We supply post rooms, small offices and stationery shops, and they ask us for a mechanical desk scale for letters that shows the weight directly.
We have pressing, machining, casting, moulding, wire work, plating, painting and assembly in house or at regular suppliers, and we buy standard hardware.

1. Reads 0 to 100 g in steps of 2 g, without loose weights. Marks are at least 1 mm apart at the pointer.
2. Reads within 2 g with the letter anywhere up to halfway from the platform's centre to its rim. Returns to zero within 0.5 g.
3. Takes letters up to 230 x 165 mm on a platform at least 60 mm across. Up to 100 g, a flat letter touches nothing but the platform.
4. The platform tips by no more than 1 degree between empty and full.
5. Can be set to zero by hand on a desk up to 1.5 degrees out of level.
6. Stands firm with 100 g anywhere on the platform.
7. Fits a space 170 mm wide, 80 mm deep and 200 mm high, moving parts included but not the letter.
8. Weighs no more than 250 g, as it goes out by post.
9. Takes a thumb's 40 N on the middle of the platform, or a finger's 10 N on its rim, without lasting harm.
10. Stays in one piece when picked up by any part.
11. Works for years in a dry office with no battery, oil or service.
12. 20,000 a year.

The designer's answer:

**What weighs the letter**

The scale needs a reference that does not change. A spring is the obvious one, but its rate goes with the fourth power of the wire's diameter. On 0.5 mm wire, 0.005 mm too much shifts the reading by 4%, or 4 g at full load. A counterweight follows its mass in simple proportion and does not age, so I use a bent lever: the letter presses a short arm, and a weight on a long arm swings out until the two moments agree.

**Where the letter lies**

A platform hung under the short arm would stay level by itself. But a letter 165 mm wide must then clear the column, which puts the platform's centre at least 83 mm out. With its own 35 mm radius and about 80 mm for the counterweight on the other side, that makes 198 mm, and 170 mm is allowed.

So the pan stands on top, on an upright stem. Column, short arm, stem and a guide link form a parallelogram: 31 mm for arm and link, 45.5 mm between upper and lower pivots. The stem stays upright, and a letter left or right of centre only pushes or pulls along the link. The pan's plane lies 26 mm above the load pin. At 100 g the rising counterweight is then still 9 mm below the letter.

**Marks that stay 1 mm apart**

The counterweight is a brass cylinder of about 45 g, 65 mm below the main pivot at zero. With the other moving parts it gives a restoring moment of about 3,060 g·mm per radian. The short arm starts 38 degrees above level, so the load pin is 24.4 mm to the side of the pivot and 19.1 mm above it. At 100 g, tan(swing) = 100 x 24.4 / (3,060 - 100 x 19.1), which gives 64.8 degrees.

The closest marks are the first two, 0.93 degrees or 1.1 mm apart at the pointer's tip. If the arm started level, the last 2 g would take only 0.58 degrees, or 0.7 mm.

The marks sit on an arc of 66 mm mean radius, centred on the main pivot, so it passes a fixed index at a constant 1 mm. A brace ties its far end to the lever's elbow.

**Pivots: friction against strength**

At 100 g the load pin carries about 120 g and the main pin about 190 g. With 1.2 mm pins and a friction coefficient of 0.2, the pendulum can stick within 0.2 x 310 x 0.6 / 27.7 = 1.3 g. Pins of 2 mm would make that 2.2 g. Knife edges would stick far less, but they only rest in their seats, and the scale must survive being picked up by its pan.

The lever is folded into a U whose two cheeks, 15 mm over all, straddle column and stem. A 100 g letter lying 17.5 mm forward makes a couple of 1,750 g·mm. Bearings 13.5 mm apart take it with 130 g each. A single 1.5 mm strip would have only its own thickness to resist it, with over 1,000 g.

I design for 50 N on the pan's middle and 15 N on its rim. The thumb drives the brace against a stop pin with 50 x 25.8 / 57.2 = 22.6 N, less 0.5 N for the counterweight, or about 22 N. The main pin then carries the 50 N down, shared by the cheeks, and the 22 N sideways, nearly all of it on the front cheek, beside the brace. That end takes about 35 N x 5.5 mm on a 1.2 mm pin, or about 1,100 MPa. Soft steel would bend, so the main and load pins are hardened dowels. At 60 HRC their steel yields only above about 1,500 MPa.

**A stand light enough to post**

An 80 mm iron disc, 4 mm thick, weighs 145 g before it has a boss for the column, and the rest of the scale weighs about 115 g. That breaks the 250 g limit. An open tripod gives a longer stance for less iron: two feet on a cross leg, and a third 97 mm away.

The third foot is an M3 screw with a 12 mm knob. It tilts the stand while the pendulum keeps its attitude, so the index moves along the arc. One turn is 0.3 degrees, or about 0.6 g near zero.

**How the pieces are made at 20,000 a year**

- Base and cross leg are sand cast in grey iron and painted. As two castings, each parts on its own plane of symmetry; in one piece the arch would be undercut. An oblong lug in a pocket keeps them square, and one screw from below holds them.
- The column is blanked from 2.5 mm S355 steel. One jig sets its five holes, and its tenon is riveted into the base. The index is blanked and bent from steel strip.
- Lever, brace, link and arc are blanked from C260 brass. The lever's bearings are reamed in line after the fold. The arc is engraved with marks and figures, then nickel plated.
- The counterweight is turned from C360 brass. A hole in its rear face is drilled at test until full load reads true.
- The stem is headed in brass, then milled and drilled. The hub and the four spacers are turned.
- The pan is pressed from 1 mm 5052 aluminium, about 11 g. In steel it would be about 33 g, all of it dead load on the pivots.
- Zero screw and link pins are cold headed.

Dowels, grooved pins, plain rivets, the leg screw and the pan washer are bought.

**Order of assembly**

Rivet the index to the column and the column into the base, then add cross leg and zero screw. Rivet the link to the stem, then to the column. Build the pendulum apart: lever, brace, packing washer and arc, then the counterweight with its two pins. Lower it over stem and column, line up the spacers, and press in the two pivot pins and the stop pin. The pan comes last, because the lever's U must pass over the stem. Then set zero, load 100 g and trim.

**Check against the brief**

1. Range and marks: met. 100 g at 64.8 degrees, stop at about 113 g, marks at least 1.1 mm apart. The brief wants the weight shown directly, and on a bare arc the user would have to count the long 10 g marks. So each of these has its figure, 0 to 100, which stands upright when it comes to the index.
2. Accuracy: missed. A centred 100 g letter sticks within about 1.3 g on clean pivots, but halfway to the front rim the estimate is 2.6 g, and dull pivots roughly double all of this. Return to zero is about 0.6 g against 0.5 g. This is the price of plain pins. Before release, the lever must run on ungreased miniature ball bearings that stand the thumb's 35 N at rest, with thicker main and load pins to fit them. Both the 2 g and the 0.5 g must then be tested, also after the thumb's load. Two things have to be worked out first. The lever's cheeks are flat for only 2 mm past the load pin's centre, too little for a bearing's seat, and the pins must slip into the bearings yet grip column and stem, which an m6 dowel can't do. The model still has the plain pins.
3. Letters: met at rest. The pan is 70 mm across, with 9 mm over the counterweight at 100 g. From about 110 g, or if a letter is dropped on and the pendulum overshoots, the weight can touch a long letter. The overshoot is still open: before release, the stop pin or the brace must be changed so that they meet between the swings for 100 g and 110 g.
4. Level: met. All the play in the parallelogram, 0.3 mm over 45.5 mm, is 0.4 degrees, and 1 degree is allowed. Front to back, the play of the two pivots gives about the same.
5. Zeroing: met. 3.5 degrees one way and about 2.2 the other, for a desk up to 1.5 degrees out.
6. Standing firm: met. The front rim is the worst place, since the counterweight also hangs forward of the column. There the scale tips at an estimated 1.4 N, against 1 N for the letter.
7. Space: met. About 151 mm wide over the whole swing, 70 mm deep and 178 mm high, or about 185 mm with the zero screw fully down. The space is 170 x 80 x 200 mm.
8. Mass: met, 220 g against 250 g.
9. Hard use: the thumb is met by the sums above, at 50 N. More than about 9 mm in front of or behind the middle line, it tips the scale instead. The finger on the rim is to be tested, for the pan's sheet and the stem's M3 stud. It can only build up 10 N where the rim lies over the tripod; elsewhere the scale tips first.
10. Picking up: met. Every pivot is pinned and the spacers are captive.
11. No battery, oil or service: it is built to run without them, but years of work aren't shown. How fast dry pivots dull is to be tested before release, with the ball bearings in place.
12. Volume: not shown yet. The processes are chosen for 20,000 a year, but the times for casting, assembly and trimming have still to be worked out.

design.py (build123d, millimetres) builds the pieces and their assembly, and ends with product, the parts list, where each made piece names the folder of its shop programs. Its other words: bodies: what moves as one, the first standing still; joins: how the copies of a body hold; joints: a tree, each at 0 in the pose drawn; holds_by: the pair that keeps a setting, or hand, or load; stops: copies that meet at the end of a range; loops: pins that close a linkage; order: each copy with the way it comes from, and how far; show: about six seconds of the product at work; set: formed after fitting; comes_out: pulls right out; carries: the load of its use; yearly: how many are made in a year; spec: the ratings, loads, sizes and flows of such a product.

FILE: design.py
"""Pendulum letter scale, 0 to 100 g, on a cast iron tripod."""
from math import asin, atan2, copysign, cos, degrees, pi, radians, sin, tan

from build123d import *


def swung(r, angle):
    """The point r from the main pivot, at an angle to the right of straight down."""
    return Vector(r * sin(radians(angle)), -r * cos(radians(angle)))


def slope(a, b):
    return degrees(atan2(b.Y - a.Y, b.X - a.X))


EDGE, CORNER, DRILL_POINT = 0.3, 0.5, 118  # broken edges; corners of blanks; floors of blind holes
THREAD, THREAD_PITCH, CLEAR_D = 3, 0.5, 3.4  # all threads are M3
THREAD_BLANK = THREAD - 0.65 * THREAD_PITCH  # before the thread is rolled

# Parallelogram: column, short arm, stem and link
PIVOT_Z = 133
ARM, ARM_RISE = 31, 38  # short arm and link between centres; their rise at zero
DROP = 45.5  # upper pivots to lower pivots
PIVOT, LOAD = Vector(0, 0), swung(ARM, 90 + ARM_RISE)
LINK_PIVOT, FOOT = PIVOT - (0, DROP), LOAD - (0, DROP)

# Pivots: column and stem each grip a hard pin, on whose ends the lever's two cheeks turn
PIN, PIN_L, DOWEL_LEAD = 1.2, 16, 0.16  # the lead chamfer of a dowel, in diameters
PLAY, GAP = 0.05, 0.2  # of a pin in its bearing; side room
PRESS = 0.02  # interference of the stop pin; half of it holds the slender pivot pins
RUN, TIGHT = PIN + PLAY, PIN - PRESS / 2  # reamed holes that turn on, and that grip, an m6 dowel
SPACER_D, SPACER_BORE = 3, 1.3  # four of them keep column and stem midway between the cheeks
JOURNAL, EYE, PIN_HEAD_D, PIN_HEAD_H = 2.2, 2.3, 3.5, 0.7  # the link turns on two shouldered rivets
TAIL_D, TAIL_BORE, TAIL_SUNK, TAIL_HOLE = 1.5, 1, 0.3, 1.55  # their tails are hollow, and roll over too lightly to swell the journal
TAIL_RIM_D, TAIL_RIM_H = 2.2, 0.3

# Base
END_X, SCREW_X = -46, 51
SEAT_Z, SCREW_BOSS_Z = 22.5, 4  # undersides of the two large bosses, and of the screw boss
END_BOSS = (13.5, 12, 34, 1.2)  # diameter below, diameter above, top, edge radius
MID_BOSS = (19, 16, 41, 2.5)
SCREW_BOSS = (9, 8.5, 12, 1.2)
BAR = [(END_X, 28, 9, 6.5), (END_X / 2, 29, 11, 7), (0, 30, 12, 7.5)]  # x, z, depth, width
LEG = [(0, 30.5, 12, 7.5), (10, 29.5, 12, 7.5), (18.5, 26, 12, 7.5), (26.5, 20, 11.5, 7), (35.5, 13, 10, 6.5), (43.5, 8.7, 7.5, 6), (SCREW_X, 8, 6, 5.5)]
FULLNESS, CROWN, BLEND = 2.8, 5, 3  # section of bar and legs (2 is an ellipse); draft on the bosses' ends; root radius
SOCKET_D, RELIEF_D, RELIEF_DEEP = 5, 6, 3  # socket for the column's tenon
KEY_W, KEY_DEEP = 2.8, 1.5  # keyway that squares the column
SPOT_D, SPOT_DEEP = 10, 1.5  # recess for the tenon's riveted end

# Cross leg, square to the base
CROSS_BOSS, CROSS_BOSS_Z = (14.5, 14, SEAT_Z, 0.8), 14
ARCH = [(32, -2, 5.5, 6), (29, 8, 6.5, 6.5), (21.5, 15.5, 7, 7), (11, 18, 6.5, 7.5), (0, 18, 5.5, 7.5)]  # from the middle, z, depth, width
SOLE_R = 25  # crown of the soles, for draft
LUG_L, LUG_W, LUG_H = 10, 5, 1.2  # oblong lug on its seat, which keys it to the base
POCKET_L, POCKET_W, POCKET_DEEP = LUG_L + 2 * PLAY, LUG_W + 2 * PLAY, 1.5  # for the lug, under the end boss
LEG_SCREW_L, LEG_SCREW_HEAD, LEG_SCREW_KEY = 12, 5.5, 2.5  # ISO 4762 M3, from below
LEG_SCREW_Z, COUNTERBORE_D, END_TAPPED, END_DRILLED = 17, 6, 8, 9.5  # its seat; its blind hole, from the end boss's underside

# Zero screw
KNOB_D, KNOB_T, KNOB_Z, KNOB_EDGE = 12, 2, 19, 0.4
PIP_D, PIP_H, TIP_R = 3, 0.4, 1
ZERO_DOWN, ZERO_UP = 6, 12.5  # travel in the boss: down to the end of its thread, up until it is out

# Column, stop pin and index
COLUMN_T, COLUMN_FOOT_W, COLUMN_HEAD_W = 2.5, 9, 6.5
SHOULDER_Z, TENON_Z = MID_BOSS[2] - KEY_DEEP, SEAT_Z + SPOT_DEEP
TENON_W, PEEN_W, PEEN_T, PEEN_H = 4.2, 7, 3.5, 1  # tenon and its riveted end
STOP_R, STOP_LEAD = 57.5, 1.3  # from the pivot; degrees right of plumb
STOP_D, STOP_L = 2.5, 12  # ISO 8734, hardened: it takes the pendulum's fall from full load
INDEX_T, INDEX_W, INDEX_POINT, INDEX_BEND = 1, 1.8, 0.5, 1  # a strip bent round the arc's edge, and tapered to its tip
INDEX_R, INDEX_TIP_R, INDEX_GAP = 79.5, 68, 1  # underside and tip from the pivot; clear of the arc
INDEX_FOOT_W, INDEX_RIVET_R, INDEX_PITCH = 5, 67.5, 5  # its foot lies on the column behind the arc, under two rivets
RIVET_D, RIVET_HOLE = 1.6, 1.7
STOP_AT, INDEX_RIVETS = swung(STOP_R, STOP_LEAD), [swung(INDEX_RIVET_R + k * INDEX_PITCH, 0) for k in (0, 1)]
INDEX_GRIP = COLUMN_T + INDEX_T
COLUMN_HOLES = [(PIVOT, TIGHT), (STOP_AT, STOP_D - PRESS), (LINK_PIVOT, TAIL_HOLE), *[(point, RIVET_HOLE) for point in INDEX_RIVETS]]

# Lever, brace, arc and link
LEVER_T, LEVER_W, LEVER_LAG = 1.5, 7, -4.5  # half-hard strip; the long arm hangs left of plumb
U_REACH, U_R = 7.5, 4  # the folded end: past the load pin, inside radius
U_W = 15  # over both cheeks; the rear one runs back to the main pin, so that they straddle stem and column
STRIP_T, BRACE_W, LINK_W = 0.8, 5, 4.5
ARC_R, ARC_W, ARC_T = 66, 12, 0.6  # mean radius, width, thickness
ARC_FAR, ARC_LAP = 77, 2.2  # degrees: to the far rivet, past each rivet
PACKING_D = 5  # makes up the brace's thickness under the arc's near end
ELBOW_RIVET, NEAR_RIVET, FAR_RIVET = Vector(5, -3), swung(ARC_R, LEVER_LAG), swung(ARC_R, ARC_FAR)
ELBOW_GRIP, NEAR_GRIP, FAR_GRIP = LEVER_T + STRIP_T, LEVER_T + STRIP_T + ARC_T, STRIP_T + ARC_T
BRACE_L, BRACE_SLOPE = (FAR_RIVET - ELBOW_RIVET).length, slope(ELBOW_RIVET, FAR_RIVET)

WEIGHT_D, WEIGHT_T, WEIGHT_EDGE = 24, 12.5, 0.5
WEIGHT_OFF, WEIGHT_REAR = 15, 4.5  # its centre from the near rivet, square to the long arm; its rear face behind the lever's middle
WEIGHT_AT = NEAR_RIVET + swung(WEIGHT_OFF, LEVER_LAG - 90)
TAB_W, SLIT_D, SLIT_W = 11.5, 20, LEVER_T + GAP  # the lever's tab lies in a slit centred on the near rivet
PEG_D, PEG_L, PEG_HEAD_D, PEG_HEAD_H = 2, 8, 3.5, 1.2  # ISO 8746 grooved pins, driven from the rear through weight and tab
PEG_X, PEG_Y, PEG_DRILLED = 9, 2.25, 9.5  # from the weight's centre; their blind holes
PEG_SLOT = 2.4  # the upper pin passes a slot in the tab: its length takes up the scatter of the pins' distance, its flanks square the weight
PEGS = [WEIGHT_AT + Vector(PEG_X, y).rotate(Axis.Z, LEVER_LAG) for y in (-PEG_Y, PEG_Y)]
TRIM_D, TRIM_DEEP = 6, 3  # mean depth of the rear hole that is drilled at test, until full load reads true

# Graduation
CAPACITY, DIVISION, LONG_EVERY = 100, 2, 10  # grams
RESTORING = 3060  # gram millimetres a radian: how hard the empty scale returns to zero
TICK_W, TICK_DEEP, TICK_FLANK = 0.25, 0.2, 30
TICK_SHORT, TICK_LONG, TICK_R = 3.5, 6, ARC_R + ARC_W / 2 - 1
FIGURE_SIZE, FIGURE_R = 4, ARC_R - ARC_W / 2 + 2.5  # type size; the figures' middles, inside the long marks

# Stem and pan
STEM_D, FOOT_D, FOOT_FLARE = 4, 5.5, 7
FLAT_T, FLAT_R = COLUMN_T, 3  # over the flats at the foot and at the load pin; their run-out
FLAT_L, STUD_L = 4, 6  # the foot's flats above its pin, and the whole of the upper ones; stud for the hub
HUB_Z, HUB_MOUTH_D, HUB_D, HUB_FLARE = 160, 4.6, 5.8, 4.5
HUB_TAPPED, HUB_DRILLED, RUNOUT_D, RUNOUT_L = 7.5, 12, 3.1, 1
FLANGE_D, FLANGE_T, FLANGE_R = 10, 0.8, 0.5  # seat under the pan
SPIGOT_D, SPIGOT_HOLE, SPIGOT_HEAD_D, SPIGOT_HEAD_H = 3, 3.2, 4, 0.5
WASHER_D, WASHER_T = 9, 0.8  # ISO 7093 M3
PAN_Z, PAN_D, PAN_RIM = 178, 70, 3.2
PAN_T = 1
PAN_R = 2.2
PAN_DISH, PAN_FLAT_D, DISH_R = 1.8, 14, 20
PAN_SEAT_Z, FOOT_Z = PAN_Z - PAN_DISH - PAN_T, PIVOT_Z + FOOT.Y

# Layers, from the middle plane of column and stem: the rear face of each strip
LEVER_Y = LEVER_T - U_W / 2
BRACE_Y = LEVER_Y - LEVER_T
ARC_Y = BRACE_Y - STRIP_T
LINK_Y = COLUMN_T / 2 + GAP + STRIP_T
INDEX_Y = ARC_Y - ARC_T - INDEX_GAP
WEIGHT_Y = LEVER_Y - LEVER_T / 2
SPACER_L = -LEVER_Y - COLUMN_T / 2 - GAP
INDEX_REACH = INDEX_T - INDEX_Y - COLUMN_T / 2  # from the column's face to the finger's front

# The stop pin meets the long arm just below zero, and the brace just past full load
SWING_MIN = LEVER_LAG - STOP_LEAD + degrees(asin((LEVER_W + STOP_D) / 2 / STOP_R))
SWING_MAX = 90 + BRACE_SLOPE - STOP_LEAD - degrees(asin((ELBOW_RIVET.dot(swung(1, BRACE_SLOPE)) + (BRACE_W + STOP_D) / 2) / STOP_R))


def reading(grams):
    """The swing at which the pendulum balances a load."""
    return degrees(atan2(grams * LOAD.X, RESTORING - grams * LOAD.Y))


TICKS = [(reading(g), TICK_SHORT if g % LONG_EVERY else TICK_LONG) for g in range(0, CAPACITY + 1, DIVISION)]
FIGURES = [(g, reading(g)) for g in range(0, CAPACITY + 1, LONG_EVERY)]
UP, DOWN = (Align.CENTER, Align.CENTER, Align.MIN), (Align.CENTER, Align.CENTER, Align.MAX)


def turned(*corners):
    """A solid round z from its half section; a corner is (r, z) or (r, z, radius)."""
    with BuildPart() as body:
        with BuildSketch(Plane.XZ) as half:
            Polygon(*[c[:2] for c in corners], align=None)
            for r, z, radius in (c for c in corners if len(c) == 3):
                fillet(half.vertices().sort_by_distance((r, z))[0], radius)
        revolve(axis=Axis.Z)
    return body.part


def ring(d, bore, length):
    with BuildPart() as body:
        Cylinder(d / 2, length, align=UP)
        Hole(bore / 2)
    return body.part


def drilled(d, depth):
    """A blind hole down from z = 0, with the drill's point."""
    return turned((0, 0), (d / 2, 0), (d / 2, -depth), (0, -depth - d / 2 / tan(radians(DRILL_POINT / 2))))


def boss(bottom, size):
    """A cast boss, its ends crowned for draft."""
    d0, d1, top, edge = size
    rise = tan(radians(CROWN)) / 2
    return turned((0, bottom - d0 * rise), (d0 / 2, bottom, edge), (d1 / 2, top, edge), (0, top + d1 * rise)).rotate(Axis.Z, 90)


def limb(rows):
    """A cast limb along a curve in the xz plane, through rows of x, z, depth and width."""
    path = Edge.make_spline([Vector(x, 0, z) for x, z, *_ in rows])
    turns = [pi * (k / 6 - 0.5) for k in range(12)]
    unit = [[copysign(abs(v) ** (2 / FULLNESS), v) / 2 for v in (cos(t), sin(t))] for t in turns]
    sections = []
    for x, z, depth, width in rows:
        across = Plane((x, 0, z), x_dir=(0, 1, 0), z_dir=path.tangent_at(Vector(x, 0, z)))
        points = [across.from_local_coords((width * u, depth * v)) for u, v in unit]
        sections.append(Wire([Edge.make_spline(points, periodic=True, parameters=list(range(len(points) + 1)))]))
    return Solid.make_loft(sections)


def base_casting():
    with BuildPart() as casting:
        add([limb(BAR), limb(LEG)])
        add([Pos(END_X, 0) * boss(SEAT_Z, END_BOSS), boss(SEAT_Z, MID_BOSS), Pos(SCREW_X, 0) * boss(SCREW_BOSS_Z, SCREW_BOSS)])
        fillet(casting.edges(Select.NEW), BLEND)
    return casting.part


def make_base():
    top = MID_BOSS[2]
    with BuildPart() as base:
        add(base_casting())
        split(bisect_by=Plane.XY.offset(top), keep=Keep.BOTTOM)
        with Locations((0, 0, top)):
            CounterBoreHole(SOCKET_D / 2, RELIEF_D / 2, RELIEF_DEEP)
        with BuildSketch(Plane.XY.offset(top)):
            SlotCenterToCenter(COLUMN_FOOT_W, KEY_W)
        extrude(amount=-KEY_DEEP, mode=Mode.SUBTRACT)
        with Locations((0, 0, TENON_Z)):
            Cylinder(SPOT_D / 2, 2 * SPOT_DEEP, align=DOWN, mode=Mode.SUBTRACT)
        with Locations((END_X, 0, SEAT_Z)):
            Cylinder(CROSS_BOSS[0] / 2, SPOT_DEEP, align=DOWN, mode=Mode.SUBTRACT)
        with BuildSketch(Plane.XY.offset(SEAT_Z)), Locations((END_X, 0)):
            SlotOverall(POCKET_L, POCKET_W)
        extrude(amount=POCKET_DEEP, mode=Mode.SUBTRACT)
        with Locations(Location((END_X, 0, SEAT_Z), (180, 0, 0))):
            Cylinder(THREAD / 2, END_TAPPED, align=DOWN, mode=Mode.SUBTRACT)
            add(drilled(THREAD - THREAD_PITCH, END_DRILLED), mode=Mode.SUBTRACT)
        with Locations((SCREW_X, 0, top)):
            Hole(THREAD / 2)
    return base.part


def cross_leg_casting():
    """The arch spans x and stands on z = 0."""
    with BuildPart() as casting:
        add(limb([(-x, *rest) for x, *rest in ARCH[:-1]] + ARCH[::-1]))
        with Locations((0, 0, SOLE_R)):
            Cylinder(SOLE_R, 4 * ARCH[0][0], rotation=(0, 90, 0), mode=Mode.INTERSECT)
        add(boss(CROSS_BOSS_Z, CROSS_BOSS))
        fillet(casting.edges(Select.NEW), BLEND)
    return casting.part


def make_cross_leg():
    with BuildPart() as leg:
        add(cross_leg_casting())
        split(bisect_by=Plane.XY.offset(SEAT_Z), keep=Keep.BOTTOM)
        with BuildSketch(Plane.XY.offset(SEAT_Z)):
            SlotOverall(LUG_L, LUG_W, rotation=90)
        extrude(amount=LUG_H)
        Hole(CLEAR_D / 2)
        Cylinder(COUNTERBORE_D / 2, LEG_SCREW_Z, align=UP, mode=Mode.SUBTRACT)
    return leg.part


def make_zero_screw(shank=THREAD):
    r, top = shank / 2, KNOB_Z + KNOB_T
    knob = [(KNOB_D / 2, KNOB_Z, KNOB_EDGE), (KNOB_D / 2, top, KNOB_EDGE)]
    pip = [(PIP_D / 2, top), (PIP_D / 2 - PIP_H, top + PIP_H), (0, top + PIP_H)]
    return turned((0, 0), (r, 0, TIP_R), (r, KNOB_Z, EDGE), *knob, *pip)


# A piece that is riveted after fitting takes a tail: the plain end that it has before.

def column_outline(tail=0):
    """Origin at the main pivot."""
    shoulder, end = SHOULDER_Z - PIVOT_Z, TENON_Z - PIVOT_Z - tail
    with BuildSketch() as outline:
        Polygon((0, 0), (0, end), (TENON_W / 2, end), (TENON_W / 2, shoulder), (COLUMN_FOOT_W / 2, shoulder), (COLUMN_HEAD_W / 2, 0), align=None)
        mirror(about=Plane.YZ)
        fillet(outline.vertices().group_by(Axis.Y)[1], CORNER)
        Circle(COLUMN_HEAD_W / 2)
    return outline.sketch


def make_column(tail=0):
    with BuildPart() as column:
        extrude(column_outline(tail), COLUMN_T)
        for point, d in COLUMN_HOLES:
            with Locations(point):
                Hole(d / 2)
        if not tail:
            with Locations((0, TENON_Z - PIVOT_Z - PEEN_H / 2, COLUMN_T / 2)):
                Box(PEEN_W, PEEN_H, PEEN_T)
    return column.part


def index_foot(end):
    """Origin at the main pivot; the strip runs down from the foot as far as end."""
    with BuildSketch() as foot:
        with Locations(swung(INDEX_RIVET_R + INDEX_PITCH / 2, 0)):
            SlotCenterToCenter(INDEX_PITCH, INDEX_FOOT_W, rotation=90)
        with Locations(INDEX_RIVETS[1]):
            Rectangle(INDEX_W, end + INDEX_RIVETS[1].Y, align=(Align.CENTER, Align.MAX))
        fillet(foot.vertices().group_by(Axis.Y)[1], CORNER)
        with Locations(*INDEX_RIVETS):
            Circle(RIVET_HOLE / 2, mode=Mode.SUBTRACT)
    return foot.sketch


def index_finger():
    """It points up y from its root."""
    length = INDEX_R - INDEX_BEND - INDEX_T - INDEX_TIP_R
    return Polygon((-INDEX_W / 2, 0), (INDEX_W / 2, 0), (INDEX_POINT / 2, length), (-INDEX_POINT / 2, length), align=None)


def make_index():
    """Origin at the main pivot, on the column's front face."""
    root = INDEX_R - INDEX_BEND - INDEX_T
    finger = Pos(0, -root, INDEX_REACH) * index_finger()
    with BuildPart() as index:
        extrude(index_foot(root), INDEX_T)
        with BuildSketch(Plane.YZ):
            for inset, mode in ((0, Mode.ADD), (INDEX_T, Mode.SUBTRACT)):
                with Locations((0, INDEX_REACH / 2)):
                    RectangleRounded(2 * (INDEX_R - inset), INDEX_REACH - 2 * inset, INDEX_BEND + INDEX_T - inset, mode=mode)
            split(bisect_by=Plane.YZ.offset(-root), keep=Keep.BOTTOM)
        extrude(amount=INDEX_W / 2, both=True)
        extrude(finger, -INDEX_T)
    return index.part


def make_link_pin(tail=0):
    """Shoulder on z = 0, journal and head above it."""
    length, end, floor = STRIP_T + 2 * GAP, -COLUMN_T - (tail or TAIL_RIM_H), TAIL_SUNK - COLUMN_T
    head = [(0, length + PIN_HEAD_H), (PIN_HEAD_D / 2, length + PIN_HEAD_H, EDGE), (PIN_HEAD_D / 2, length)]
    rim = [(TAIL_D / 2, end)] if tail else [(TAIL_D / 2, -COLUMN_T), (TAIL_RIM_D / 2, -COLUMN_T), (TAIL_RIM_D / 2, end, TAIL_RIM_H / 2)]
    return turned(*head, (JOURNAL / 2, length), (JOURNAL / 2, 0), (TAIL_D / 2, 0), *rim, (TAIL_BORE / 2, end), (TAIL_BORE / 2, floor), (0, floor))


def lever_outline(reach):
    """Origin at the main pivot: tab, long arm, short arm as far as reach, elbow, and the ear for the brace."""
    with BuildSketch() as outline:
        with Locations(NEAR_RIVET):
            Circle(SLIT_D / 2 - GAP)
            Rectangle(SLIT_D / 2, TAB_W, rotation=LEVER_LAG, align=(Align.MAX, Align.CENTER), mode=Mode.INTERSECT)
        Rectangle(LEVER_W, ARC_R + TAB_W / 2, rotation=LEVER_LAG, align=(Align.CENTER, Align.MAX))
        Rectangle(reach, LEVER_W, rotation=ARM_RISE, align=(Align.MIN, Align.CENTER))
        with Locations(PIVOT, ELBOW_RIVET):
            Circle(LEVER_W / 2)
        at_tab = [v for v in outline.vertices() if v.Y < TAB_W - ARC_R]
        at_ear = [v for v in outline.vertices() if 0 < v.X < 2 * LEVER_W]
        fillet(at_tab + at_ear, CORNER)
        with Locations(ELBOW_RIVET, NEAR_RIVET):
            Circle(RIVET_HOLE / 2, mode=Mode.SUBTRACT)
        with Locations(PEGS[0]):
            Circle(PEG_D / 2, mode=Mode.SUBTRACT)
        with Locations(PEGS[1]):
            SlotOverall(PEG_SLOT, PEG_D, rotation=slope(*PEGS), mode=Mode.SUBTRACT)
    return outline.sketch


def make_lever():
    with BuildPart() as lever:
        extrude(lever_outline(ARM), LEVER_T)
        with BuildSketch(Plane(PIVOT, x_dir=LOAD, z_dir=swung(1, ARM_RISE))):
            for inset, mode in ((0, Mode.ADD), (LEVER_T, Mode.SUBTRACT)):
                with Locations((ARM, LEVER_T - U_W / 2)):
                    RectangleRounded(2 * (U_REACH - inset), U_W - 2 * inset, U_R + LEVER_T - inset, mode=mode)
            split(bisect_by=Plane.YZ.offset(ARM))
        extrude(amount=LEVER_W / 2, both=True)
        with BuildSketch(Plane.XY.offset(LEVER_T - U_W)):
            Rectangle(ARM, LEVER_W, rotation=ARM_RISE, align=(Align.MIN, Align.CENTER))
            Circle(LEVER_W / 2)
        extrude(amount=LEVER_T)
        with Locations(PIVOT, LOAD):
            Hole(RUN / 2)
    return lever.part


def make_counterweight():
    """The slit lies on z = 0 and opens toward +x."""
    rear = Plane((0, 0, -WEIGHT_REAR), x_dir=(1, 0, 0), z_dir=(0, 0, -1))
    with BuildPart() as weight:
        with Locations((0, 0, -WEIGHT_REAR)):
            Cylinder(WEIGHT_D / 2, WEIGHT_T, align=UP)
        chamfer(weight.edges().filter_by(GeomType.CIRCLE), WEIGHT_EDGE)
        with Locations((WEIGHT_OFF, 0)):
            Cylinder(SLIT_D / 2, SLIT_W, mode=Mode.SUBTRACT)
        with Locations(rear):
            add(drilled(TRIM_D, TRIM_DEEP), mode=Mode.SUBTRACT)
            with Locations((PEG_X, -PEG_Y), (PEG_X, PEG_Y)):
                add(drilled(PEG_D, PEG_DRILLED), mode=Mode.SUBTRACT)
    return weight.part


def make_brace():
    with BuildPart() as brace:
        with BuildSketch() as outline:
            Rectangle(BRACE_L + ARC_W / 2, BRACE_W, align=(Align.MIN, Align.CENTER))
            fillet(outline.vertices().group_by(Axis.X)[-1], CORNER)
            Circle(BRACE_W / 2)
        extrude(amount=STRIP_T)
        with Locations((0, 0), (BRACE_L, 0)):
            Hole(RIVET_HOLE / 2)
    return brace.part


def make_packing():
    return ring(PACKING_D, RIVET_HOLE, STRIP_T)

def make_arc():
    """Origin at the main pivot."""
    with BuildPart() as arc:
        with BuildSketch() as outline:
            Circle(ARC_R + ARC_W / 2)
            Circle(ARC_R - ARC_W / 2, mode=Mode.SUBTRACT)
            Polygon(PIVOT, swung(2 * ARC_R, LEVER_LAG - ARC_LAP), swung(2 * ARC_R, ARC_FAR + ARC_LAP), align=None, mode=Mode.INTERSECT)
            fillet(outline.vertices(), CORNER)
        extrude(amount=ARC_T)
        with Locations(NEAR_RIVET, FAR_RIVET):
            Hole(RIVET_HOLE / 2)
        with BuildSketch(Plane.XY.offset(ARC_T)):
            for angle, length in TICKS:
                with Locations(swung(TICK_R - length / 2, angle)):
                    SlotCenterToCenter(length, TICK_W, rotation=angle + 90)
        extrude(amount=-TICK_DEEP, taper=TICK_FLANK, mode=Mode.SUBTRACT)
        with BuildSketch(Plane.XY.offset(ARC_T)):
            for grams, angle in FIGURES:
                with Locations(swung(FIGURE_R, angle)):
                    Text(str(grams), FIGURE_SIZE, align=(Align.CENTER, Align.CENTER), rotation=angle)
        extrude(amount=-TICK_DEEP, mode=Mode.SUBTRACT)
    return arc.part


def make_link():
    with BuildPart() as link:
        with BuildSketch(), Locations((ARM / 2, 0)):
            SlotCenterToCenter(ARM, LINK_W)
        extrude(amount=STRIP_T)
        with Locations((0, 0), (ARM, 0)):
            Hole(EYE / 2)
    return link.part

def stem_body(stud=THREAD):
    """Origin at the link's pin."""
    shoulder, foot, neck = HUB_Z - FOOT_Z, FOOT_D / 2, THREAD_BLANK / 2
    end = shoulder + STUD_L
    with BuildPart() as body:
        with BuildSketch(Plane.XZ):
            with BuildLine():
                RadiusArc((0, -foot), (foot, 0), -foot)
                Polyline((foot, 0), (STEM_D / 2, FOOT_FLARE), (STEM_D / 2, shoulder), (neck, shoulder), (neck, shoulder + THREAD_PITCH),
                         (stud / 2, shoulder + 1.5 * THREAD_PITCH), (stud / 2, end - EDGE), (stud / 2 - EDGE, end), (0, end), (0, -foot))
            make_face()
        revolve(axis=Axis.Z)
    return body.part


def make_stem():
    with BuildPart() as stem:
        add(stem_body())
        with BuildSketch(Plane.YZ):
            for z, length in ((0, 2 * FLAT_L), (DROP, FLAT_L)):
                with Locations((FLAT_T / 2, z)):
                    RectangleRounded(3 * FLAT_R, length + 2 * FLAT_R, FLAT_R, align=(Align.MIN, Align.CENTER))
            mirror(about=Plane.YZ)
        extrude(amount=FOOT_D, both=True, mode=Mode.SUBTRACT)
        with Locations(Plane.XZ):
            Hole(TAIL_HOLE / 2)
            with Locations((0, DROP)):
                Hole(TIGHT / 2)
    return stem.part


def make_spacer():
    return ring(SPACER_D, SPACER_BORE, SPACER_L)


def make_pan_hub(tail=0):
    """Mouth on z = 0."""
    seat, r = PAN_SEAT_Z - HUB_Z, SPIGOT_D / 2
    grip, core = seat + PAN_T + WASHER_T, (THREAD - THREAD_PITCH) / 2
    top = grip + (tail or SPIGOT_HEAD_H)
    floor = [(0, HUB_DRILLED + core / tan(radians(DRILL_POINT / 2))), (core, HUB_DRILLED), (core, HUB_TAPPED)]
    tapped = [(THREAD / 2, HUB_TAPPED), (THREAD / 2, RUNOUT_L), (RUNOUT_D / 2, RUNOUT_L), (RUNOUT_D / 2, 0)]
    shank = [(HUB_MOUTH_D / 2, 0), (HUB_D / 2, HUB_FLARE), (HUB_D / 2, seat - FLANGE_T, FLANGE_R)]
    flange = [(FLANGE_D / 2, seat - FLANGE_T), (FLANGE_D / 2, seat), (r, seat)]
    head = [(r, top)] if tail else [(r, grip), (SPIGOT_HEAD_D / 2, grip), (SPIGOT_HEAD_D / 2, top, EDGE)]
    return turned(*floor, *tapped, *shank, *flange, *head, (0, top))


def pan_face(inset):
    """Corners of the pan's top (inset 0) or underside (inset PAN_T): flat middle, shallow dish, land and turned-down rim."""
    r, top = PAN_D / 2 - inset, PAN_T + PAN_DISH - inset
    return [(PAN_FLAT_D / 2, PAN_T - inset, DISH_R + inset), (PAN_D / 2 - 1.5 * PAN_R, top, DISH_R - inset), (r, top, PAN_R - inset), (r, PAN_T + PAN_DISH - PAN_RIM)]


def make_pan():
    return turned((SPIGOT_HOLE / 2, PAN_T), *pan_face(0), *pan_face(PAN_T)[::-1], (SPIGOT_HOLE / 2, 0))


# Bought parts

def make_pan_washer():
    return ring(WASHER_D, SPIGOT_HOLE, WASHER_T)


def make_dowel(d, length):
    r, lead = d / 2, DOWEL_LEAD * d
    return turned((0, 0), (r - lead * tan(radians(15)), 0), (r, lead), (r, length, 0.08 * d), (0, length))


def make_weight_pin():
    """Its grooves are left out."""
    r, tip = PEG_D / 2, 0.3 * PEG_D
    with BuildPart() as pin:
        with BuildSketch(Plane.XZ):
            with BuildLine():
                TangentArc((0, PEG_HEAD_H), (PEG_HEAD_D / 2, 0), tangent=(1, 0))
                Polyline((PEG_HEAD_D / 2, 0), (r, 0), (r, tip - PEG_L), (0.76 * r, -PEG_L), (0, -PEG_L), (0, PEG_HEAD_H))
            make_face()
        revolve(axis=Axis.Z)
    return pin.part


def make_rivet(grip):
    r, h = 1.75 * RIVET_D / 2, 0.6 * RIVET_D
    with BuildPart() as rivet:
        with BuildSketch(Plane.XZ):
            with BuildLine():
                TangentArc((0, h), (r, 0), tangent=(1, 0))
                TangentArc((0, -grip - h), (r, -grip), tangent=(1, 0))
                Polyline((r, 0), (RIVET_D / 2, 0), (RIVET_D / 2, -grip), (r, -grip))
                Line((0, h), (0, -grip - h))
            make_face()
        revolve(axis=Axis.Z)
    return rivet.part


def make_leg_screw():
    r, head = THREAD / 2, LEG_SCREW_HEAD / 2
    with BuildPart() as screw:
        add(turned((0, THREAD), (head, THREAD, EDGE), (head, 0), (r, 0), (r, EDGE - LEG_SCREW_L), (r - EDGE, -LEG_SCREW_L), (0, -LEG_SCREW_L)))
        with BuildSketch(Plane.XY.offset(THREAD)):
            RegularPolygon(LEG_SCREW_KEY / 2, 6, major_radius=False)
        extrude(amount=-0.65 * LEG_SCREW_KEY, mode=Mode.SUBTRACT)
    return screw.part


def at(point, y):
    """A point given from the main pivot in the plane of swing, at the depth y."""
    return Vector(point.X, y, PIVOT_Z + point.Y)


def facing(point, y, turn=0):
    """Places a piece with its z toward the front."""
    return Location(at(point, y), (90, 0, turn))


def backing(point, y):
    """Places a piece with its z toward the rear."""
    return Location(at(point, y), (-90, 0, 0))


if __name__ == "__main__":
    assembly = Compound(children=[
        Location() * make_base(),  # Base-1
        Location((END_X, 0, 0), (0, 0, 90)) * make_cross_leg(),  # Cross leg-1
        Location((END_X, 0, LEG_SCREW_Z), (180, 0, 0)) * make_leg_screw(),  # Leg screw-1
        Location((SCREW_X, 0, 0)) * make_zero_screw(),  # Zero screw-1
        facing(PIVOT, COLUMN_T / 2) * make_column(),  # Column-1
        facing(STOP_AT, COLUMN_T / 2 + DOWEL_LEAD * STOP_D) * make_dowel(STOP_D, STOP_L),  # Stop pin-1
        facing(PIVOT, -COLUMN_T / 2) * make_index(),  # Index-1
        *[backing(point, COLUMN_T / 2) * make_rivet(INDEX_GRIP) for point in INDEX_RIVETS],  # Index rivet
        facing(PIVOT, PIN_L / 2) * make_dowel(PIN, PIN_L),  # Main pin-1
        facing(LOAD, PIN_L / 2) * make_dowel(PIN, PIN_L),  # Load pin-1
        *[place(point, y) * make_spacer() for point in (PIVOT, LOAD) for place, y in ((facing, -COLUMN_T / 2), (backing, COLUMN_T / 2))],  # Spacer
        *[backing(point, COLUMN_T / 2) * make_link_pin() for point in (LINK_PIVOT, FOOT)],  # Link pin
        facing(PIVOT, LEVER_Y) * make_lever(),  # Lever-1
        facing(WEIGHT_AT, WEIGHT_Y, LEVER_LAG) * make_counterweight(),  # Counterweight-1
        *[backing(point, WEIGHT_Y + WEIGHT_REAR) * make_weight_pin() for point in PEGS],  # Weight pin
        facing(ELBOW_RIVET, BRACE_Y, BRACE_SLOPE) * make_brace(),  # Brace-1
        facing(NEAR_RIVET, BRACE_Y) * make_packing(),  # Packing-1
        facing(PIVOT, ARC_Y) * make_arc(),  # Arc-1
        facing(ELBOW_RIVET, ARC_Y) * make_rivet(ELBOW_GRIP),  # Elbow rivet-1
        facing(NEAR_RIVET, ARC_Y - ARC_T) * make_rivet(NEAR_GRIP),  # Near rivet-1
        facing(FAR_RIVET, ARC_Y - ARC_T) * make_rivet(FAR_GRIP),  # Far rivet-1
        facing(LINK_PIVOT, LINK_Y, ARM_RISE) * make_link(),  # Link-1
        Location(at(FOOT, 0)) * make_stem(),  # Stem-1
        Location((LOAD.X, 0, HUB_Z)) * make_pan_hub(),  # Pan hub-1
        Location((LOAD.X, 0, PAN_SEAT_Z)) * make_pan(),  # Pan-1
        Location((LOAD.X, 0, PAN_SEAT_Z + PAN_T)) * make_pan_washer(),  # Pan washer-1
    ])

IRON, BRONZED, DARK = "#352d2c paint", "#5e4229 brass", "blackened steel"
HARD = {"material": "hardened steel, 60 HRC", "finish": "ground steel"}
PIVOT_PIN = {"bought": f"hardened dowel pin {PIN} m6 x {PIN_L}, steel", **HARD, "grams": 0.14}
LEFT, FRONT, REAR, ABOVE, BELOW = [-1, 0, 0], [0, -1, 0], [0, 1, 0], [0, 0, 1], [0, 0, -1]
OVERLOAD, PRESSED, LEANED_ON = 1.5 * CAPACITY / 100, 50, 15  # newtons: in use; a thumb on the pan's middle; a finger on its rim, where that lies over the tripod (elsewhere the scale tips first)


def thread(male, start, end, x=0):
    return [{"male": male, "d": THREAD, "pitch": THREAD_PITCH, "from": [x, 0, start], "to": [x, 0, end]}]


product = {
    "name": "Pendulum letter scale",
    "yearly": 20000,
    "pieces": {
        "Base": {"folder": "base", "material": "cast iron", "finish": IRON, "threads": thread(False, SCREW_BOSS_Z, SCREW_BOSS[2], SCREW_X)},
        "Cross leg": {"folder": "cross_leg", "material": "cast iron", "finish": IRON},
        "Zero screw": {"folder": "zero_screw", "material": "cold-heading steel C10C", "finish": DARK, "threads": thread(True, 0, KNOB_Z - 1.5 * THREAD_PITCH)},
        "Column": {"folder": "column", "material": "structural steel S355", "finish": "#503726 paint", "set": True},
        "Index": {"folder": "index", "material": "steel DC01", "finish": DARK},
        "Link pin": {"folder": "link_pin", "material": "cold-heading steel C10C", "finish": DARK, "set": True},
        "Lever": {"folder": "lever", "material": "brass C260", "finish": BRONZED},
        "Counterweight": {"folder": "counterweight", "material": "brass C360", "finish": BRONZED},
        "Brace": {"folder": "brace", "material": "brass C260", "finish": BRONZED},
        "Packing": {"folder": "packing", "material": "brass C260", "finish": "brass"},
        "Arc": {"folder": "arc", "material": "brass C260", "finish": "#6b6f74 nickel"},
        "Link": {"folder": "link", "material": "brass C260", "finish": BRONZED},
        "Stem": {"folder": "stem", "material": "brass C260", "finish": BRONZED, "threads": thread(True, HUB_Z - FOOT_Z + THREAD_PITCH, HUB_Z - FOOT_Z + STUD_L)},
        "Spacer": {"folder": "spacer", "material": "brass C360", "finish": "brass"},
        "Pan hub": {"folder": "pan_hub", "material": "brass C260", "finish": BRONZED, "set": True, "threads": thread(False, RUNOUT_L, HUB_TAPPED)},
        "Pan": {"folder": "pan", "material": "aluminium 5052-H32", "finish": "#5d5b59 paint"},
        "Leg screw": {"bought": f"ISO4762 M{THREAD}x{LEG_SCREW_L}", "finish": DARK},
        "Stop pin": {"bought": f"hardened dowel pin {STOP_D} m6 x {STOP_L}, steel, ISO 8734", **HARD, "grams": 0.46},
        "Main pin": PIVOT_PIN,
        "Load pin": PIVOT_PIN,
        "Weight pin": {"bought": f"grooved pin {PEG_D} x {PEG_L}, round head, steel, ISO 8746", "material": "mild steel", "finish": "zinc steel", "grams": 0.25},
        "Index rivet": {"bought": f"RIVET {RIVET_D}x{INDEX_GRIP:g}", "finish": DARK},
        "Elbow rivet": {"bought": f"RIVET {RIVET_D}x{ELBOW_GRIP:g}", "finish": DARK},
        "Near rivet": {"bought": f"RIVET {RIVET_D}x{NEAR_GRIP:g}", "finish": DARK},
        "Far rivet": {"bought": f"RIVET {RIVET_D}x{FAR_GRIP:g}", "finish": DARK},
        "Pan washer": {"bought": "large or penny washer ISO7093 M3, 9 x 0.8, zinc steel", "material": "mild steel", "finish": "#6a6866 steel", "grams": 0.35},
    },
    "bodies": {
        "stand": ["Base-1", "Cross leg-1", "Leg screw-1", "Column-1", "Stop pin-1", "Index-1", "Index rivet-1", "Index rivet-2", "Main pin-1", "Spacer-1", "Spacer-2", "Link pin-1"],
        "pendulum": ["Lever-1", "Counterweight-1", "Weight pin-1", "Weight pin-2", "Brace-1", "Packing-1", "Arc-1", "Elbow rivet-1", "Near rivet-1", "Far rivet-1"],
        "pan": ["Stem-1", "Load pin-1", "Spacer-3", "Spacer-4", "Link pin-2", "Pan hub-1", "Pan-1", "Pan washer-1"],
        "link": ["Link-1"],
        "zero screw": ["Zero screw-1"],
    },
    "joins": [
        ["Column-1", "Base-1", "stake"], ["Link pin-1", "Column-1", "stake"], ["Link pin-2", "Stem-1", "stake"], ["Pan hub-1", "Pan washer-1", "stake"],
        ["Main pin-1", "Column-1", "press"], ["Stop pin-1", "Column-1", "press"], ["Load pin-1", "Stem-1", "press"],
        ["Weight pin-1", "Counterweight-1", "press"], ["Weight pin-1", "Lever-1", "press"], ["Weight pin-2", "Counterweight-1", "press"],
    ],
    "joints": [
        {"name": "swing", "type": "hinge", "on": "stand", "moves": "pendulum", "at": at(PIVOT, 0), "axis": REAR, "range": [SWING_MIN, SWING_MAX], "holds_by": "load"},
        {"name": "load pin", "type": "hinge", "on": "pendulum", "moves": "pan", "at": at(LOAD, 0), "axis": REAR, "range": [-SWING_MAX, -SWING_MIN]},
        {"name": "guide", "type": "hinge", "on": "stand", "moves": "link", "at": at(LINK_PIVOT, LINK_Y), "axis": REAR, "range": [SWING_MIN, SWING_MAX]},
        {"name": "zero", "type": "screw", "on": "stand", "moves": "zero screw", "at": [SCREW_X, 0, 0], "axis": ABOVE, "pitch": THREAD_PITCH,
         "range": [-ZERO_DOWN * 360 / THREAD_PITCH, ZERO_UP * 360 / THREAD_PITCH], "comes_out": True},
    ],
    "loops": [{"between": ["link", "pan"], "at": at(FOOT, LINK_Y), "axis": REAR}],
    "stops": [
        {"joint": "swing", "at": SWING_MIN, "between": ["Lever-1", "Stop pin-1"]},
        {"joint": "swing", "at": SWING_MAX, "between": ["Brace-1", "Stop pin-1"]},
    ],
    "order": [
        {"put": ["Column-1"]},
        {"put": ["Index-1"], "from": FRONT, "travel": 15},
        {"put": ["Index rivet-1", "Index rivet-2"], "from": REAR, "travel": 10},
        {"put": ["Base-1"], "from": BELOW, "travel": 30},
        {"put": ["Cross leg-1"], "from": BELOW, "travel": 20},
        {"put": ["Leg screw-1"], "from": BELOW, "travel": 20},
        {"put": ["Zero screw-1"], "from": ABOVE, "travel": 25},
        {"group": "stem", "steps": [
            {"put": ["Stem-1"]},
            {"put": ["Link-1"], "from": REAR, "travel": 10},
            {"put": ["Link pin-2"], "from": REAR, "travel": 10},
        ]},
        {"put": ["@stem"], "from": REAR, "travel": 10},
        {"put": ["Link pin-1"], "from": REAR, "travel": 10},
        {"group": "pendulum", "steps": [
            {"put": ["Lever-1"]},
            {"put": ["Brace-1", "Packing-1"], "from": FRONT, "travel": 10},
            {"put": ["Arc-1"], "from": FRONT, "travel": 10},
            {"put": ["Elbow rivet-1", "Near rivet-1", "Far rivet-1"], "from": FRONT, "travel": 10},
            {"put": ["Counterweight-1"], "from": LEFT, "travel": 15},
            {"put": ["Weight pin-1", "Weight pin-2"], "from": REAR, "travel": 10},
        ]},
        {"put": ["@pendulum"], "path": [[0, 0, 25], [0, -30, 0]]},  # the cheeks drop over stem and column, the arc behind the index
        {"put": ["Spacer-1", "Spacer-2", "Spacer-3", "Spacer-4"], "from": LEFT, "travel": 15},  # held in line by slave wires, which the pins push out
        {"put": ["Main pin-1", "Load pin-1", "Stop pin-1"], "from": FRONT, "travel": 20},
        {"group": "pan", "steps": [
            {"put": ["Pan hub-1"]},
            {"put": ["Pan-1"], "from": ABOVE, "travel": 10},
            {"put": ["Pan washer-1"], "from": ABOVE, "travel": 10},
        ]},
        {"put": ["@pan"], "from": ABOVE, "travel": 15},
    ],
    "show": [
        {"move": {"swing": reading(58)}, "seconds": 1},
        {"move": {"swing": reading(50)}, "seconds": 0.6},
        {"move": {"swing": reading(CAPACITY)}, "seconds": 1.4},
        {"move": {"swing": 0}, "seconds": 1.6},
        {"move": {"zero": 360}, "seconds": 0.7},
        {"move": {"zero": 0}, "seconds": 0.7},
    ],
    "carries": [{"on": ["Pan-1"], "newtons": OVERLOAD}],
    "spec": {"size": [None, None, PAN_Z], "grams": 220, "loads": [
        {"on": "Pan hub-1", "newtons": PRESSED, "way": BELOW},
        {"on": "Pan-1", "newtons": LEANED_ON, "way": BELOW, "at": [LOAD.X - PAN_D / 2 + PAN_R, 0, PAN_Z]},
    ]},
}
